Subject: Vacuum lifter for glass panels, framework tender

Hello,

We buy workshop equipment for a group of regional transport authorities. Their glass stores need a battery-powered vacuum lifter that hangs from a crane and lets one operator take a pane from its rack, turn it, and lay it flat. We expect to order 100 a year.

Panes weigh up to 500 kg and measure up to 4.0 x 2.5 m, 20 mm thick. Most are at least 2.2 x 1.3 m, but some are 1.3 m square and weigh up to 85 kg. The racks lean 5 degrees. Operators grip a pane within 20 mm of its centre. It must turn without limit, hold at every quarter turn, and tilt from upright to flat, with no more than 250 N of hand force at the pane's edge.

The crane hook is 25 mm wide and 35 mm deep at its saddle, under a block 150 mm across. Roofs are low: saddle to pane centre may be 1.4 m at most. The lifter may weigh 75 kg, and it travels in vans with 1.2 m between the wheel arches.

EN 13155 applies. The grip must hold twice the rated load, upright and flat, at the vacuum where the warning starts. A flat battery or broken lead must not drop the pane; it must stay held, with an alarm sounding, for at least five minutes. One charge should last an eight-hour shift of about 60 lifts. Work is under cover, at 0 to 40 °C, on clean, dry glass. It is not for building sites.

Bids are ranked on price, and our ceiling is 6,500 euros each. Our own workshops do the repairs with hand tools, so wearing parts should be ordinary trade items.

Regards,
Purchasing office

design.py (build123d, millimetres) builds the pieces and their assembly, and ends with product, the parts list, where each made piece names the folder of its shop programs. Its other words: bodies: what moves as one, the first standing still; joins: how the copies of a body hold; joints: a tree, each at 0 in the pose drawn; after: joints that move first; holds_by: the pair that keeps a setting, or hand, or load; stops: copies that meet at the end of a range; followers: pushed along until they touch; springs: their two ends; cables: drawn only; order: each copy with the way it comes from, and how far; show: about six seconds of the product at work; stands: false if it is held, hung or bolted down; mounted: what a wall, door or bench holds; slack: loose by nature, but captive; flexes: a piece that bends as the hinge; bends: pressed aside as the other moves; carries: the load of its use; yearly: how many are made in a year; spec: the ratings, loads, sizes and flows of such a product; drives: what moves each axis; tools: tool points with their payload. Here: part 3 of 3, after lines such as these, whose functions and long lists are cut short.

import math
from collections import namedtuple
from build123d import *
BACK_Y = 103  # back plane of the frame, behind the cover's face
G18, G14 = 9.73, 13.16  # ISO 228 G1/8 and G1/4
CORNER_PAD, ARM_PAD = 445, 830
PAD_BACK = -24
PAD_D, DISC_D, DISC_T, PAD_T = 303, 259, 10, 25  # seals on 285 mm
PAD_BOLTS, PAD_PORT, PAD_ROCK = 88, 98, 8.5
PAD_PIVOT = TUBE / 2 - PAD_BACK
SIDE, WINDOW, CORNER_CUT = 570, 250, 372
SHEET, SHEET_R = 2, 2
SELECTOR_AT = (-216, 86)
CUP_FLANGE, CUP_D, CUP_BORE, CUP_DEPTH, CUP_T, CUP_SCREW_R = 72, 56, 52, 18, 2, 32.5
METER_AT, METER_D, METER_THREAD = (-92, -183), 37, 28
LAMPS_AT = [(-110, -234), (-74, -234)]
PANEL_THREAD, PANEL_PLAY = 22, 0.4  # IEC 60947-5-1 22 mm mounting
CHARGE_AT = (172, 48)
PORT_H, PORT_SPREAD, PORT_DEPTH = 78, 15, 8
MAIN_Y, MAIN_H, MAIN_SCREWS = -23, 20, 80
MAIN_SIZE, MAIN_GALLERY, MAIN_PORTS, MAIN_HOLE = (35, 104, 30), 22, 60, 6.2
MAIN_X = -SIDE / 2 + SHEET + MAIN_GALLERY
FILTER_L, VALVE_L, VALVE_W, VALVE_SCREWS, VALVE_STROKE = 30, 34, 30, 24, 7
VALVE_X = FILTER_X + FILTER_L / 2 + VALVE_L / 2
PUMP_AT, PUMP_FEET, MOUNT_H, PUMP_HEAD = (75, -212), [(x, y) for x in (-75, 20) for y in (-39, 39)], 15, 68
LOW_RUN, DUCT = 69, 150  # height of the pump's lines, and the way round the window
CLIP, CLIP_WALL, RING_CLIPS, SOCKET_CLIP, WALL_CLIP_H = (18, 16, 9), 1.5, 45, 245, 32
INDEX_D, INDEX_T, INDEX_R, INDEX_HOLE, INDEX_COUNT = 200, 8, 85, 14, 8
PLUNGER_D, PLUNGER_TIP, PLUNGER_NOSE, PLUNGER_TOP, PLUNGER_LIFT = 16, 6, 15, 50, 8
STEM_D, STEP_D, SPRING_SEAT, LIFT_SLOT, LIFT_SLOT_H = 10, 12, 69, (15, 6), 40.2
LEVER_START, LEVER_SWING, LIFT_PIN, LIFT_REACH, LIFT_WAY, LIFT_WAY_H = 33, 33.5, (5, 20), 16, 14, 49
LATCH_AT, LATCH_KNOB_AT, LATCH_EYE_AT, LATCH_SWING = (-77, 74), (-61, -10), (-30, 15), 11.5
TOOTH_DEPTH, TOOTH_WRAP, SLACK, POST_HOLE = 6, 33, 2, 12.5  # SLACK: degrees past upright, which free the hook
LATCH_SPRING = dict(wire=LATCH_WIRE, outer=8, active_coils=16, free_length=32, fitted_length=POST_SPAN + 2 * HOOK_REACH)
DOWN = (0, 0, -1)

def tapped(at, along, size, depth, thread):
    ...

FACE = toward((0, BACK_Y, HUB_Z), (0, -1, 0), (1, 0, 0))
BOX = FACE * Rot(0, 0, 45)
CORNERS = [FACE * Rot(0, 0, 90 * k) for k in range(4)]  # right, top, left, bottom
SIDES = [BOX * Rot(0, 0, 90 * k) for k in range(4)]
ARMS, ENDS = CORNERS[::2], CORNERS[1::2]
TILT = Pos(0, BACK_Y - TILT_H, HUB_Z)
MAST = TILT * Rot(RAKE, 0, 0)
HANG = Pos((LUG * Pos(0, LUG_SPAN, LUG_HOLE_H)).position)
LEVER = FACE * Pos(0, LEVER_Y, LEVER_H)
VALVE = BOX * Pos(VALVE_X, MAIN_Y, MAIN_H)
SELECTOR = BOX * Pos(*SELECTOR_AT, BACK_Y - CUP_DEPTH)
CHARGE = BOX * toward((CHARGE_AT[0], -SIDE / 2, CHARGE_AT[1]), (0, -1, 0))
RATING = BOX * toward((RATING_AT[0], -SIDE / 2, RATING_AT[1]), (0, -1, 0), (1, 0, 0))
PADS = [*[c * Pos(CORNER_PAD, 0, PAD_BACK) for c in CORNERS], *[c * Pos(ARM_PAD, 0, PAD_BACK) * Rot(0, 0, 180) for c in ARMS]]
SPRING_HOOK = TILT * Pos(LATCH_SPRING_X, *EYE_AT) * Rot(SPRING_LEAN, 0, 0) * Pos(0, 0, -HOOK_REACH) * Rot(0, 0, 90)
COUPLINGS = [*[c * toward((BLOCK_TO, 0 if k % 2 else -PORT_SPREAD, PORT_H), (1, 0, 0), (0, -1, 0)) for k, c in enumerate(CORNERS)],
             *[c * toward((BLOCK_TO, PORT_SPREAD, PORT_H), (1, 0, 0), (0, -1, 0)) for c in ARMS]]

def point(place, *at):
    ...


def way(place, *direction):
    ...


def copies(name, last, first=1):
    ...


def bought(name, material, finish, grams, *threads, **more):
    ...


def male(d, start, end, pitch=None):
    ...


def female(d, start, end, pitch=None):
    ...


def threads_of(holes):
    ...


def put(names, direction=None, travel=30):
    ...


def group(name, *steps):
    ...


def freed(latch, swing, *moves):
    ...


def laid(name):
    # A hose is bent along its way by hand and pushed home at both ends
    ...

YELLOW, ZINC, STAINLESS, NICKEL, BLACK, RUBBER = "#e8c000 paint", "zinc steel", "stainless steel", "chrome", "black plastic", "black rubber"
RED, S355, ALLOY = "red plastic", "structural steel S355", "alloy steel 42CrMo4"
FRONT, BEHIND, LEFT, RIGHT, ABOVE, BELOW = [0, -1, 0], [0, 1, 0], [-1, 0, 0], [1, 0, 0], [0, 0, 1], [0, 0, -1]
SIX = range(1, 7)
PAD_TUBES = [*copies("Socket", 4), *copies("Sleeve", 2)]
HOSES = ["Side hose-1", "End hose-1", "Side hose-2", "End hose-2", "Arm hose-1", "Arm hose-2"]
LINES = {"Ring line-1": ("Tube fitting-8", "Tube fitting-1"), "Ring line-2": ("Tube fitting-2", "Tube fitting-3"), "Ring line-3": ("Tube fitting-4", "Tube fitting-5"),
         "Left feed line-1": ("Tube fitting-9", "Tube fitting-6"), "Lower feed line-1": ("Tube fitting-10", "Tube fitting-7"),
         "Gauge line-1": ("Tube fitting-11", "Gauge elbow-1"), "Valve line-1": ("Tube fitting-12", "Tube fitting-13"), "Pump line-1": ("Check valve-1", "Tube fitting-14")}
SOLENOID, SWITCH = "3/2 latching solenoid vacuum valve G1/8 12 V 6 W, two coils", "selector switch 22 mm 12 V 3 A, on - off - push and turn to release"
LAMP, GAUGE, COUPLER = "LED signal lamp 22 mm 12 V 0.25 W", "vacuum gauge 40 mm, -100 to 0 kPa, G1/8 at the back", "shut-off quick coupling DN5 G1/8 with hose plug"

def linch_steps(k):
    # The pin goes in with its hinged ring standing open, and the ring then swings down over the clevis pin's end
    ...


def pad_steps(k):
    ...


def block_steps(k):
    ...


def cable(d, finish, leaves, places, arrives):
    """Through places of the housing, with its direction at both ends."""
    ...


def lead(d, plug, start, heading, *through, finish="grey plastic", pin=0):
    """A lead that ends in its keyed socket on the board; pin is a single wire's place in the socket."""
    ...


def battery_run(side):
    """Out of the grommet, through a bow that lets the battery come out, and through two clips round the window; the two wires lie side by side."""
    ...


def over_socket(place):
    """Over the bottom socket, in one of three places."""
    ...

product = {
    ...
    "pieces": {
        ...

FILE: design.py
        **{name: bought("vacuum hose 6.3 x 12", "rubber EPDM", RUBBER, grams) for name, grams in [("Side hose", 28), ("End hose", 30), ("Arm hose", 58)]},
        **{name: bought("polyurethane hose 5 x 8", "TPU", "blue plastic", grams)
           for name, grams in [("Ring line", 18), ("Left feed line", 14), ("Lower feed line", 12), ("Gauge line", 12), ("Valve line", 22), ("Pump line", 6)]},
        "Gallery plug": bought("taper plug DIN 906 R1/8, coated with sealant", "steel", ZINC, 3, male(G18, 0, -8)),
        "Tube fitting": bought("push-in fitting G1/8 x 8", "brass", NICKEL, 14, male(G18, 0, -6)),
        "Check valve": bought("check valve G1/8 x 8 push-in", "brass", NICKEL, 26, male(G18, 0, -6)),
        "Gauge elbow": bought("female push-in elbow G1/8 x 8", "brass", NICKEL, 35, female(G18, 0, -9)),
        "Filter": bought("air filter G1/8 with screw-on bowl", "aluminium", "aluminium", 80, {**male(G18, 0, 0), "from": [-FILTER_L / 2, 0, 0], "to": [-FILTER_L / 2 - 6, 0, 0]},
                         {**male(G18, 0, 0), "from": [FILTER_L / 2, 0, 0], "to": [FILTER_L / 2 + 6, 0, 0]}),
        "Release valve": bought(SOLENOID, "aluminium", BLACK, 220, *threads_of(
            [tapped((-VALVE_L / 2, 0, 0), (1, 0, 0), G18, 7, 7), tapped((0, VALVE_W / 2, 0), (0, -1, 0), G18, 7, 7),
             *[tapped((side * VALVE_SCREWS / 2, 0, -MAIN_H), (0, 0, 1), 4, 7, 7) for side in (-1, 1)]])),
        "Valve spool": bought(SOLENOID, "stainless steel 430", STAINLESS, 30),
        "Transducer": bought("vacuum sensor G1/8, -100 to 0 kPa, 5 V", "stainless steel 304", STAINLESS, 50, male(G18, 0, -6)),
        "Pump": bought("diaphragm vacuum pump 12 V 48 W, 28 L/min, -85 kPa", "aluminium", "dark grey paint", 1200, *threads_of(
            [tapped((PUMP_HEAD / 2, 0, LOW_RUN - MOUNT_H), (-1, 0, 0), G18, PORT_DEPTH, PORT_DEPTH)])),
        "Pump mount": bought("rubber mount 15 x 15, M4 both ends", "rubber NR", RUBBER, 6, female(4, 0, 7), female(4, MOUNT_H, MOUNT_H - 6)),
        "Gauge": bought(GAUGE, "stainless steel 304", STAINLESS, 60, male(G18, 0, -10)),
        "Gauge washer": bought("flat sealing washer 5 x 9.5 x 1.2", "rubber NBR", RUBBER, 0.1),
        "Gauge dial": bought(GAUGE, "aluminium", "white plastic", 4),
        "Battery": bought("sealed lead-acid battery 12 V 9 Ah, 151 x 65 x 94", "ABS", BLACK, 2600),
        "Fuse holder": bought("in-line fuse holder with 15 A mini blade fuse, on an adhesive pad", "PA6", BLACK, 10),
        "Cable clip": bought("self-adhesive locking cable clip 18 x 16", "PA6", "white plastic", 1),
        "Grommet": bought("grommet 9 x 2 for 5.5 mm", "rubber", RUBBER, 0.4),
        "Selector": bought(SWITCH, "PA6", BLACK, 40, male(PANEL_THREAD, 0, -16, 1)),
        "Selector knob": bought(SWITCH, "PA6", BLACK, 5),
        "Lamp holder": bought(LAMP, "brass", NICKEL, 28, male(PANEL_THREAD, 0, -16, 1)),
        "Red lens": bought(LAMP, "PC", "#b0202c plastic", 2),
        "Green lens": bought(LAMP, "PC", "#6cb82c plastic", 2),
        "Charge meter": bought("battery charge indicator 12 V 0.2 W, round", "ABS", BLACK, 25, male(METER_THREAD, 0, -24, 1.5)),
        "Meter nut": bought("panel nut M28 x 1.5", "PA6", BLACK, 3, female(METER_THREAD, 0, 6, 1.5)),
        "Charging socket": bought("two-pole charging socket 22 mm 12 V 5 A with screw cap", "zinc", NICKEL, 45, male(PANEL_THREAD, 0, -12, 1)),
        "Panel nut": bought("panel nut M22 x 1", "brass", NICKEL, 8, female(PANEL_THREAD, 0, 4, 1)),
        "Wide washer": bought("wide washer ISO 7093 8.4 x 24 x 2", "steel", ZINC, 6),
        "Flange washer": bought("heavy washer DIN 7349 8.4 x 21 x 4", "steel", ZINC, 9),
        "Block washer": bought("wide washer ISO 7093 4.3 x 12 x 1", "steel", ZINC, 0.8),
        # Screws are class 8.8; they and the lever's knob go in with medium threadlocker. Pipe threads without a seal of their own get sealant,
        # which also locks manifold, filter and valve once they are turned upright.
        **{name: {"bought": size, "finish": ZINC} for name, size in {
            "Pad bolt": "ISO4017 M8x16", "Handle bolt": "ISO4017 M8x16", "Flange bolt": "ISO4017 M8x25", "Spring anchor": "ISO4017 M5x30", "Spring post": "ISO4017 M5x30",
            "Anchor nut": "ISO4035 M5", "Knob screw": "ISO4762 M8x20", "Cap screw": "ISO10642 M5x16", "Block screw": "ISO4762 M4x35",
            "Cover screw": "ISO7380 M5x8", "Tray screw": "ISO7380 M4x8", "Case screw": "ISO7380 M5x10", "Manifold screw": "ISO7380 M5x10",
            "Floor screw": "ISO7380 M4x8", "Pump screw": "ISO7380 M4x8", "Board screw": "ISO7380 M3x8", "Cup screw": "ISO7380 M3x8", "Cup nut": "ISO4032 M3",
            "Clinch nut": "CLINCH M5", "Bracket nut": "CLINCH M4", "Standoff": "STANDOFF M3x10"}.items()},
        "Battery stop": {"bought": "FOOT 20x15"},
        "Plate rivet": {"bought": "RIVET 2.5x2.8", "finish": "aluminium"},
    },
    "bodies": {
        "shackle": ["Shackle-1", "Shackle pin-1"],
        "mast": ["Balance lug-1", "Jib-1", "Knee plate-1", "Mast slide-1", "Mast tube-1", *copies("Mast pin", 2), "Latch cheek-1", "Mast cheek-1",
                 *copies("Tilt bush", 2), "Latch pin-1", *copies("Linch pin", 9, 7), *copies("Linch ring", 9, 7), "Spring anchor-1", "Anchor nut-1", "Latch spring-1"],
        "latch": ["Latch hook-1", "Knob screw-1", "Latch knob-1", "Spring post-1", "Anchor nut-2"],
        "hub": ["Hub block-1", "Catch pin-1", "Stop pin-1", "Tilt pin-1", "Circlip-1", "Spindle-1", *copies("Bearing cone", 2), "Tab washer-1", "Locknut-1"],
        "lever": ["Index lever-1", "Lever knob-1", "Lifting pin-1"],
        "plunger": ["Index plunger-1", "Plunger cap-1", "Cap screw-1", "Plunger spring-1"],
        "frame": [copy for count, names in {
            1: "Shaft seal, End cap, Bearing housing, Index disc, Centre plate, Housing tray, Cover, Rating plate, Left feed line, Lower feed line, Gauge line, Valve line, "
               "Pump line, Main manifold, Transducer, Filter, Release valve, Reservoir tube, Check valve, Pump, Gauge bracket, Gauge, Gauge dial, Gauge elbow, Battery case, "
               "Gauge washer, Battery, Fuse holder, Grommet, Battery pad, End pad, Battery lid, Control board, Selector cup, Selector, "
               "Red lens, Green lens, Charge meter, Meter nut, Charging socket",
            2: "Bearing cup, Arm, Sleeve, Handle, Twin manifold, Single manifold, Corner plate, Side hose, End hose, Arm hose, Manifold screw, Reservoir end, Bracket nut, "
               "Battery stop, Lamp holder",
            3: "Ring line, Cup screw, Cup nut",
            4: "Ring tube, Mitre plate, Socket, Window wall, Handle plug, Handle backing, Handle bolt, Gallery plug, Pump mount, Pump screw, Case screw, Standoff, Board screw, "
               "Panel nut, Cable clip, Plate rivet",
            6: "Pad pin, Linch pin, Linch ring, Coupling, Coupling plug, Hose clip", 8: "Flange bolt, Flange washer, Tray screw, Block washer, Block screw",
            12: "Floor screw", 14: "Tube fitting", 16: "Cover screw", 20: "Clinch nut"}.items() for name in names.split(", ") for copy in copies(name, count)],
        **{f"pad {k}": [*[f"{name}-{k}" for name in ("Pad carrier", "Pad disc", "Pad seal", "Support ring", "Pad band", "Pad buffer", "Pad barb", "Inlet screen")],
                        *copies("Wide washer", 4 * k, 4 * k - 3), *copies("Pad bolt", 4 * k, 4 * k - 3), f"Hose clip-{k + 6}"] for k in SIX},
        "selector knob": ["Selector knob-1"],
        "spool": ["Valve spool-1"],
    },
    "joins": [
        # MIG on steel, TIG on aluminium and stainless
        *[[a, b, "weld"] for a, b in [("Latch cheek-1", "Mast tube-1"), ("Mast cheek-1", "Mast tube-1"), ("Mast slide-1", "Knee plate-1"), ("Jib-1", "Knee plate-1"),
                                      ("Balance lug-1", "Jib-1"), ("Reservoir end-1", "Reservoir tube-1"), ("Reservoir end-2", "Reservoir tube-1")]],
        *[[a, b, "weld"] for k in range(1, 5) for a, b in [
            *[(f"Ring tube-{k}", f"{name}-{end % 4 + 1}") for name in ("Mitre plate", "Socket") for end in (k, k + 1)],
            (f"Ring tube-{k}", "Centre plate-1"), (f"Window wall-{k}", f"Window wall-{k % 4 + 1}"), (f"Handle plug-{k}", f"Handle-{(k + 1) // 2}")]],
        *[[a, b, "press"] for a, b in [
            ("Tilt bush-1", "Latch cheek-1"), ("Tilt bush-2", "Mast cheek-1"), ("Catch pin-1", "Hub block-1"), ("Stop pin-1", "Hub block-1"),
            ("Lifting pin-1", "Index lever-1"),
            ("Bearing cone-1", "Spindle-1"), *[(name, "Bearing housing-1") for name in ("Bearing cup-1", "Bearing cup-2", "Shaft seal-1", "End cap-1")],
            *[(name, "Housing tray-1") for name in copies("Clinch nut", 12) + copies("Clinch nut", 20, 17) + copies("Standoff", 4)],
            *[(f"Clinch nut-{12 + k}", f"Window wall-{k}") for k in range(1, 5)], *[(name, "Gauge bracket-1") for name in copies("Bracket nut", 2)],
            ("Red lens-1", "Lamp holder-1"), ("Green lens-1", "Lamp holder-2"), ("Gauge dial-1", "Gauge-1"),  # these come fitted by their makers
            *[(f"Inlet screen-{k}", f"Pad disc-{k}") for k in SIX]]],
        # A push-in fitting grips its line with a toothed collet and seals it with an O-ring
        *[[name, end, "press"] for name, ends in LINES.items() for end in ends],
        *[[a, b, "clamp"] for k, hose in zip(SIX, HOSES) for a, b in [
            (f"Pad band-{k}", f"Pad seal-{k}"), (f"Hose clip-{k}", hose), (f"Hose clip-{k + 6}", hose)]],
        # Seals and hoses are stretched on, and their bands and clips hold them
        *[[a, b, "press"] for k, hose in zip(SIX, HOSES) for a, b in [(f"Pad seal-{k}", f"Pad disc-{k}"), (hose, f"Coupling plug-{k}"), (hose, f"Pad barb-{k}")]],
        # A linch pin is loose in its hole; its ring, sprung over the clevis pin's end, keeps it there
        *[[f"Linch pin-{k + 1}", pin, "clamp"] for k, pin in enumerate([*copies("Pad pin", 6), *copies("Mast pin", 2), "Latch pin-1"])],
        *[[ring, pin, "snap"] for ring, pin in zip(copies("Linch ring", 9), copies("Linch pin", 9))],
        ["Circlip-1", "Tilt pin-1", "snap"], ["Grommet-1", "Battery case-1", "snap"],
        *[[a, b, "glue"] for a, b in [("Battery pad-1", "Battery lid-1"), ("Battery stop-1", "Battery case-1"),
                                      ("Battery stop-2", "Battery case-1"), ("Fuse holder-1", "Battery case-1"), ("End pad-1", "Battery case-1"),
                                      *zip(copies("Cable clip", 4), ("Ring tube-2", "Ring tube-2", "Socket-3", "Housing tray-1")),
                                      *zip(copies("Corner plate", 2), copies("Single manifold", 2)), *[(f"Pad buffer-{k}", f"Pad carrier-{k}") for k in SIX],
                                      *zip(copies("Support ring", 6), copies("Pad disc", 6))]],
    ],

    "joints": [
        {"name": "swing", "type": "hinge", "on": "shackle", "moves": "mast", "at": point(HANG), "axis": RIGHT, "slack": True},
        {"name": "tilt latch", "type": "hinge", "on": "mast", "moves": "latch", "at": point(TILT, 0, *LATCH_AT), "axis": RIGHT, "range": [0, LATCH_SWING],
         "after": {"tilt": -SLACK}},
        {"name": "tilt", "type": "hinge", "on": "mast", "moves": "hub", "at": point(TILT), "axis": LEFT, "range": [-SLACK, 90], "after": {"tilt latch": LATCH_SWING},
         "holds_by": ["Latch hook-1", "Catch pin-1"]},
        {"name": "index lever", "type": "hinge", "on": "hub", "moves": "lever", "at": point(LEVER), "axis": RIGHT, "range": [0, LEVER_SWING]},
        {"name": "index plunger", "type": "slide", "on": "hub", "moves": "plunger", "at": point(FACE, 0, -INDEX_R, PLUNGER_TOP), "axis": FRONT, "range": [0, PLUNGER_LIFT]},
        {"name": "rotation", "type": "hinge", "on": "hub", "moves": "frame", "at": point(FACE), "axis": FRONT, "after": {"index lever": LEVER_SWING},
         "holds_by": ["Index plunger-1", "Index disc-1"]},
        # A pad rocks on its pin, and its hose bends with it; the range is that at which a corner pad's rim first meets the frame
        *[{"name": f"pad {k} rock", "type": "hinge", "on": "frame", "moves": f"pad {k}", "at": point(pad, 0, 0, PAD_PIVOT), "axis": way(pad, 0, 1, 0),
           "range": [-PAD_ROCK, PAD_ROCK], "flexes": hose, "holds_by": [f"Pad buffer-{k}", tube]} for k, pad, tube, hose in zip(SIX, PADS, PAD_TUBES, HOSES)],
        {"name": "selector", "type": "hinge", "on": "frame", "moves": "selector knob", "at": point(SELECTOR), "axis": FRONT, "range": [-45, 45],
         "holds_by": ["Selector-1", "Selector knob-1"]},
        {"name": "release valve", "type": "slide", "on": "frame", "moves": "spool", "at": point(VALVE), "axis": FRONT, "range": [0, VALVE_STROKE]},
    ],
    "stops": [
        {"joint": "tilt", "at": -SLACK, "between": ["Catch pin-1", "Latch cheek-1"]},
        {"joint": "tilt", "at": 90, "between": ["Stop pin-1", "Latch cheek-1"]},
        {"joint": "tilt latch", "at": 0, "between": ["Latch hook-1", "Catch pin-1"]},
        {"joint": "tilt latch", "at": LATCH_SWING, "between": ["Spring post-1", "Latch cheek-1"]},
        {"joint": "index plunger", "at": 0, "between": ["Plunger cap-1", "Hub block-1"]},
        {"joint": "index plunger", "at": PLUNGER_LIFT, "between": ["Index plunger-1", "Hub block-1"]},
        *[{"joint": "release valve", "at": at, "between": ["Valve spool-1", "Release valve-1"]} for at in (0, VALVE_STROKE)],
    ],
    "followers": [{"joint": "index plunger", "between": ["Index plunger-1", "Lifting pin-1"], "toward": -1}],
    "bends": [[f"Pad buffer-{k}", tube] for k, tube in zip(SIX, PAD_TUBES)],
    "springs": [
        {"copy": "Latch spring-1", "from": ["latch", point(SPRING_HOOK)], "to": ["mast", point(SPRING_HOOK, 0, 0, LATCH_SPRING["fitted_length"])]},
        {"copy": "Plunger spring-1", "from": ["plunger", point(FACE, 0, -INDEX_R, PLUNGER_TOP)], "to": ["hub", point(FACE, 0, -INDEX_R, SPRING_SEAT)]},
    ],
    "drives": [{"joint": "release valve", "by": ["Release valve-1", "Valve spool-1"], "rated": 8, "peak": 12, "speed": 200}],
    "tools": [{"on": "Bearing housing-1", "at": point(FACE, 0, 0, PAD_BACK - PAD_T), "payload_kg": 500}],
    # Rails: 12 V, 5.2 A at most, from the battery through a 15 A fuse at the mouth of its case (J1, XT30, 1.5 mm2), in two branches:
    #   pump, 4 A: 7.5 A fuse F1, relay K1, J2 (VH, 2 x 1 mm2), Q1. A stalled pump blows F1 alone, and the warnings stay live.
    #   controls: 2 A fuse F2; 5 V, 30 mA, from the regulator behind the selector. If this branch dies, a 1 F store sounds buzzer BZ2 for over five minutes.
    # Selector, J5 (5 ways): "on" feeds K1 and the valve's grip coil, "release" alone feeds its release coil, and "off" cuts all three and the controller.
    # Release valve, J3 (4 ways): pulses of 0.5 A, Q6 to grip and Q2 to release; switched off, the pads stay as they were and the reservoir keeps its vacuum.
    # Vacuum sensor: PA0, J6 (3 ways). Charging socket, 1 A: D3, J4 (2 ways). Charge indicator, red lamp (Q3) and green lamp (Q4): J7 (6 ways). Buzzer: Q5.
    # J3 to J7 are XH plugs with 0.25 mm2 leads; no two plugs are alike.
    # The cover's leads lie in loops, so that it can be raised to reach their plug; so do the battery's, so that its tabs are plugged outside the case.
    "cables": [
        cable(2.5, RED, (1, 0, 0), [(-13.5, 174, 55.5), (4, 174, 50), (8, 174, 36), (3, 174, 22), (9, 174, 8), (26, 174, 7), (44, 171, 12)], (1, 0, 0)),
        lead(2.5, "battery", (44, 165, 8), (-1, 0, 0), (24, 165, 13), (4, 165, 30), (-18, 167, 37), *battery_run(1), finish=RED, pin=2.5),
        lead(2.5, "battery", (-13.5, 173, 15.5), (1, 0, 0), (4, 170, 14), (24, 169.5, 17), (34, 169.5, 27), (24, 169.5, 37), (2, 170, 35), (-22, 171, 33.5),
             *battery_run(-1), finish=BLACK, pin=-2.5),
        lead(5, "pump", (PUMP_AT[0] - 108, PUMP_AT[1] - 10, 58), (-1, 0, 0), (-52, -238, 46)),
        lead(4, "charger", (CHARGE_AT[0], 20 - SIDE / 2, CHARGE_AT[1]), (0, 1, 0), (152, -246, 46), (120, -266, 34), (60, -272, WALL_CLIP_H),
             *[(x, SHEET + 4.5 - SIDE / 2, WALL_CLIP_H) for x in (16, 0, -16)], (-58, -270, 44), (-75, -261, 32)),
        lead(4, "valve", (VALVE_X + 14, MAIN_Y, 58), (1, 0, 0), (-174, -29, 58), (-169, -46, 60), (-192, -95, 62), (-204, -122, 65),
             *over_socket(-1), (-120, -200, 58), (-90, -194, 44)),
        lead(4, "selector", (*SELECTOR_AT, BACK_Y - CUP_DEPTH - 42), DOWN, (-200, 72, 14), (-170, 40, 10), (-168, -50, 14), (-200, -92, 42), (-211, -122, 62),
             *over_socket(0), (-126, -207, 55), (-101, -198, 38)),
        lead(4, "transducer", (MAIN_X, MAIN_Y - MAIN_SIZE[1] / 2 - 46, MAIN_H), (0, -1, 0), (-250, -142, 40), (-224, -140, 62), *over_socket(1), (-134, -212, 50),
             (-115, -200, 32)),
        *[lead(1.6, "panel", (METER_AT[0] + 6 * side, METER_AT[1], BACK_Y - 36), DOWN, (-102 + 2 * side, -192, 52 + side), (-112 + 2 * side, -214, 42 + side),
               (-130 + 2 * side, -232, 30 + side), (-122 + side, -250 + 2 * side, 28), finish=colour, pin=1.25 * side - 5) for side, colour in ((-1, RED), (1, BLACK))],
        lead(3, "panel", (*LAMPS_AT[0], BACK_Y - 38), DOWN, (-128, -236, 48), (-158, -238, 46), (-174, -254, 45), (-158, -270, 44), (-114, -261, 38)),
        lead(3, "panel", (*LAMPS_AT[1], BACK_Y - 38), DOWN, (-90, -230, 46), (-124, -242, 40), (-150, -252, 34), (-138, -272, 32), (-104, -268, 36), pin=5),
    ],
    "order": [
        put("Centre plate-1"),
        *[put(f"Ring tube-{k + 1}", way(side, 0, 1, 0), 60) for k, side in enumerate(SIDES)],
        put(copies("Mitre plate", 4), FRONT, 70),
        *[put(f"Socket-{k + 1}", way(corner, 1, 0, 0), 60) for k, corner in enumerate(CORNERS)],
        *[group(f"handle {k}", put(f"Handle-{k}"), put(copies("Handle plug", 2 * k, 2 * k - 1), way(SIDES[2 * k - 1], -1, 0, 0))) for k in (1, 2)],
        group("tray", put("Housing tray-1"),
              *[{"put": copies("Clinch nut", 3 * k + 3, 3 * k + 1), "path": [way(side, 0, 0, -5), way(side, -25, 0, 0), way(side, 0, 0, 30)]} for k, side in enumerate(SIDES)],
              put(copies("Clinch nut", 20, 17), FRONT, 10), put(copies("Standoff", 4), BEHIND),
              put("Rating plate-1", way(RATING)), put(copies("Plate rivet", 4), way(RATING)),
              put("Charging socket-1", way(CHARGE)), put("Panel nut-4", way(CHARGE, *DOWN))),
        put("@tray", BEHIND, 130),
        put(copies("Tray screw", 8), BEHIND),
        *[step for k in (1, 2) for step in (put(f"@handle {k}", way(SIDES[2 * k - 1], 1, 0, 0)),
                                            put(copies("Handle backing", 2 * k, 2 * k - 1), way(SIDES[2 * k - 1], -1, 0, 0)),
                                            put(copies("Handle bolt", 2 * k, 2 * k - 1), way(SIDES[2 * k - 1], -1, 0, 0)))],
        # Both cups are pressed into the bare housing. The spindle is pressed into the front cone against a sleeve that reaches
        # its inner ring through the rear cup, so no force passes the rollers; the rear cone slides on afterwards.
        group("bearing unit", put("Bearing housing-1"), put("Bearing cup-1", FRONT, 50), put("Bearing cup-2", BEHIND, 50), put("Bearing cone-1", FRONT, 50),
              put("Shaft seal-1", FRONT), put("Spindle-1", FRONT, 80), put("Bearing cone-2", BEHIND, 50),
              put("Tab washer-1", BEHIND), put("Locknut-1", BEHIND), put("End cap-1", BEHIND)),
        put("Index disc-1", FRONT, 120),
        put("@bearing unit", FRONT, 160),
        put(copies("Flange washer", 8), BEHIND, 60),
        put(copies("Flange bolt", 8), BEHIND, 60),
        group("valve group", put(["Release valve-1", "Valve spool-1"]), put("Filter-1", way(BOX, -1, 0, 0)), put("Main manifold-1", way(BOX, -1, 0, 0)),
              put(copies("Tube fitting", 10, 9), FRONT), put(copies("Tube fitting", 12, 11), way(BOX, 0, 1, 0)), put("Transducer-1", way(BOX, 0, -1, 0))),
        {"put": ["@valve group"], "path": [way(BOX, 20, 0, 0), way(BOX, 0, 0, 120)]},
        put(copies("Manifold screw", 2), way(BOX, -1, 0, 0)),
        put(copies("Floor screw", 10, 9), BEHIND),
        group("reservoir", put("Reservoir tube-1"), put("Reservoir end-1", way(BOX, 0, 1, 0)), put("Reservoir end-2", way(BOX, 0, -1, 0)),
              put("Tube fitting-13", way(BOX, 0, 1, 0)), put("Check valve-1", way(BOX, 0, -1, 0))),
        put("@reservoir", FRONT, 120),
        put(copies("Floor screw", 8, 5), BEHIND),
        group("pump", put("Pump-1"), put(copies("Pump mount", 4), BEHIND), put(copies("Pump screw", 4), FRONT, 90), put("Tube fitting-14", way(BOX, 1, 0, 0))),
        put("@pump", FRONT, 120),
        put(copies("Floor screw", 4), BEHIND),
        group("gauge", put("Gauge bracket-1"), put(copies("Bracket nut", 2), FRONT, 80), put(["Gauge-1", "Gauge dial-1"], FRONT),
              put("Gauge washer-1", BEHIND), put("Gauge elbow-1", BEHIND)),
        put("@gauge", FRONT, 120),
        put(copies("Floor screw", 12, 11), BEHIND),
        *[step for k in range(1, 5) for step in block_steps(k)],
        put(copies("Block washer", 8), FRONT),
        put(copies("Block screw", 8), FRONT, 60),
        *[put(f"Corner plate-{k + 1}", way(corner, 1, 0, 0)) for k, corner in enumerate(ENDS)],
        *[put([f"Coupling-{k}", f"Coupling plug-{k}"], way(COUPLINGS[k - 1])) for k in SIX],
        put(copies("Cable clip", 3), FRONT, 50),
        {"put": ["Cable clip-4"], "path": [way(BOX, 0, 3, 0), way(BOX, 0, 0, 52), way(BOX, 0, 20, 0), way(BOX, 0, 0, 40)]},
        *[laid(name) for name in reversed(LINES)],
        put("Control board-1", FRONT, 110),
        put(copies("Board screw", 4), FRONT, 110),
        group("battery pack", put("Battery case-1"), put("Grommet-1", way(BOX, -1, 0, 0)), put("Fuse holder-1", BEHIND, 80), put(copies("Battery stop", 2), BEHIND, 60),
              put("End pad-1", BEHIND, 80), put("Battery-1", BEHIND, 80)),
        put("@battery pack", BEHIND, 90),
        group("battery lid", put("Battery lid-1"), put("Battery pad-1", FRONT)),
        put("@battery lid", BEHIND),
        put(copies("Case screw", 4), BEHIND),
        group("window liner", put("Window wall-1"), *[put(f"Window wall-{k}", FRONT, 110) for k in (2, 3, 4)], put(copies("Clinch nut", 16, 13), BEHIND, 10)),
        put("@window liner", FRONT, 120),
        group("cover", put("Cover-1"), put("Selector cup-1", FRONT), put(copies("Cup screw", 3), FRONT), put(copies("Cup nut", 3), BEHIND),
              put(["Selector-1", "Selector knob-1"], FRONT, 70), put(["Lamp holder-1", "Red lens-1"], FRONT, 50), put(["Lamp holder-2", "Green lens-1"], FRONT, 50),
              put("Charge meter-1", FRONT, 50), put([*copies("Panel nut", 3), "Meter nut-1"], BEHIND, 50)),
        put("@cover", FRONT, 80),
        put(copies("Cover screw", 16), FRONT),
        group("hub block", put("Hub block-1"), put(["Catch pin-1", "Stop pin-1"], RIGHT, 90), put("Plunger spring-1", BEHIND, 50),
              put("Index plunger-1", BEHIND, 50), put("Plunger cap-1", FRONT), put("Cap screw-1", FRONT),
              put("Index lever-1", LEFT, 70), put("Lifting pin-1", BELOW), put("Lever knob-1", LEFT)),
        put("@hub block", FRONT, 110),
        group("mast foot", put("Mast tube-1"), put("Latch cheek-1", RIGHT), put("Mast cheek-1", LEFT), put("Tilt bush-1", LEFT, 20), put("Tilt bush-2", RIGHT, 20),
              put("Anchor nut-1", RIGHT), put("Spring anchor-1", RIGHT)),
        group("latch", put("Latch hook-1"), put("Latch knob-1", RIGHT), put("Knob screw-1", LEFT), put("Anchor nut-2", RIGHT), put("Spring post-1", RIGHT)),
        put("@mast foot", FRONT, 120),
        {"put": ["Tilt pin-1"], "path": [[84, 0, 0], [0, -120, 0]]},
        {"put": ["Circlip-1"], "path": [[-6, 0, 0], [0, 0, 20], [0, -120, 0]]},
        {"put": ["@latch"], "path": [[15, 0, 0], [0, -150, 0]]},
        put("Latch pin-1", RIGHT, 115),
        *linch_steps(9),
        put("Latch spring-1", FRONT),
        group("mast head", put("Mast slide-1"), put("Knee plate-1", way(MAST, 0, 1, 1)), put("Jib-1", way(MAST, 0, 1, 1)), put("Balance lug-1", way(MAST))),
        put("@mast head", way(MAST), 150),
        put(copies("Mast pin", 2), LEFT, 85),
        *linch_steps(7), *linch_steps(8),
        *[put(f"{name}-{k + 1}", way(corner, 1, 0, 0), 170) for name in ("Arm", "Sleeve") for k, corner in enumerate(ARMS)],
        *[step for k in SIX for step in pad_steps(k)],
        *[put(f"Hose clip-{k}", way(COUPLINGS[k - 1])) for k in SIX],
        put(copies("Hose clip", 12, 7), FRONT),
        *[laid(hose) for hose in HOSES],
        put("Shackle-1", ABOVE, 60),
        put("Shackle pin-1", RIGHT, 60),
    ],
    "show": [
        {"move": {"selector": 45}, "seconds": 0.2},
        *freed("index lever", LEVER_SWING, ({"rotation": -90}, 0.8), ({"rotation": 0}, 0.7)),
        {"move": {"tilt": -SLACK}, "seconds": 0.1},
        *freed("tilt latch", LATCH_SWING, ({"tilt": 40}, 0.5)),
        {"move": {"tilt": 90}, "seconds": 0.6},
        *freed("index lever", LEVER_SWING, ({"rotation": 180}, 1.3)),
        {"move": {"selector": -45, "release valve": VALVE_STROKE}, "seconds": 0.3},
        {"move": {"selector": 0}, "seconds": 0.2},
        {"move": {"tilt": 40}, "seconds": 0.5},
        *freed("tilt latch", LATCH_SWING, ({"tilt": -SLACK}, 0.5)),  # on the way back the catch pin lifts the hook by its ramp
        {"move": {"tilt": 0, "selector": 45, "release valve": 0}, "seconds": 0.2},
    ],
    "carries": [{"on": copies("Pad disc", 6), "newtons": 4905}],
    "stands": False,
    "mounted": ["Shackle-1"],  # it hangs on a crane's hook, which holds the pads well above the floor
    "spec": {
        "grams": 60000,
        "size": [2 * ARM_PAD + PAD_D, None, None],
        "volts": 12, "watts": 56,
        "loads": [{"joint": "rotation", "newton_metres": 98}, {"joint": "tilt", "newton_metres": 560}],
        "flows": [{"of": "air", "bar": -0.72, "in": point(PADS[4], 0, -PAD_PORT, 0), "out": point(BOX, PUMP_AT[0] + PUMP_HEAD / 2 - 12, PUMP_AT[1], LOW_RUN),
                   "open": {"release valve": 0}, "shut": {"release valve": VALVE_STROKE}, "bore": 4}],
    },
}
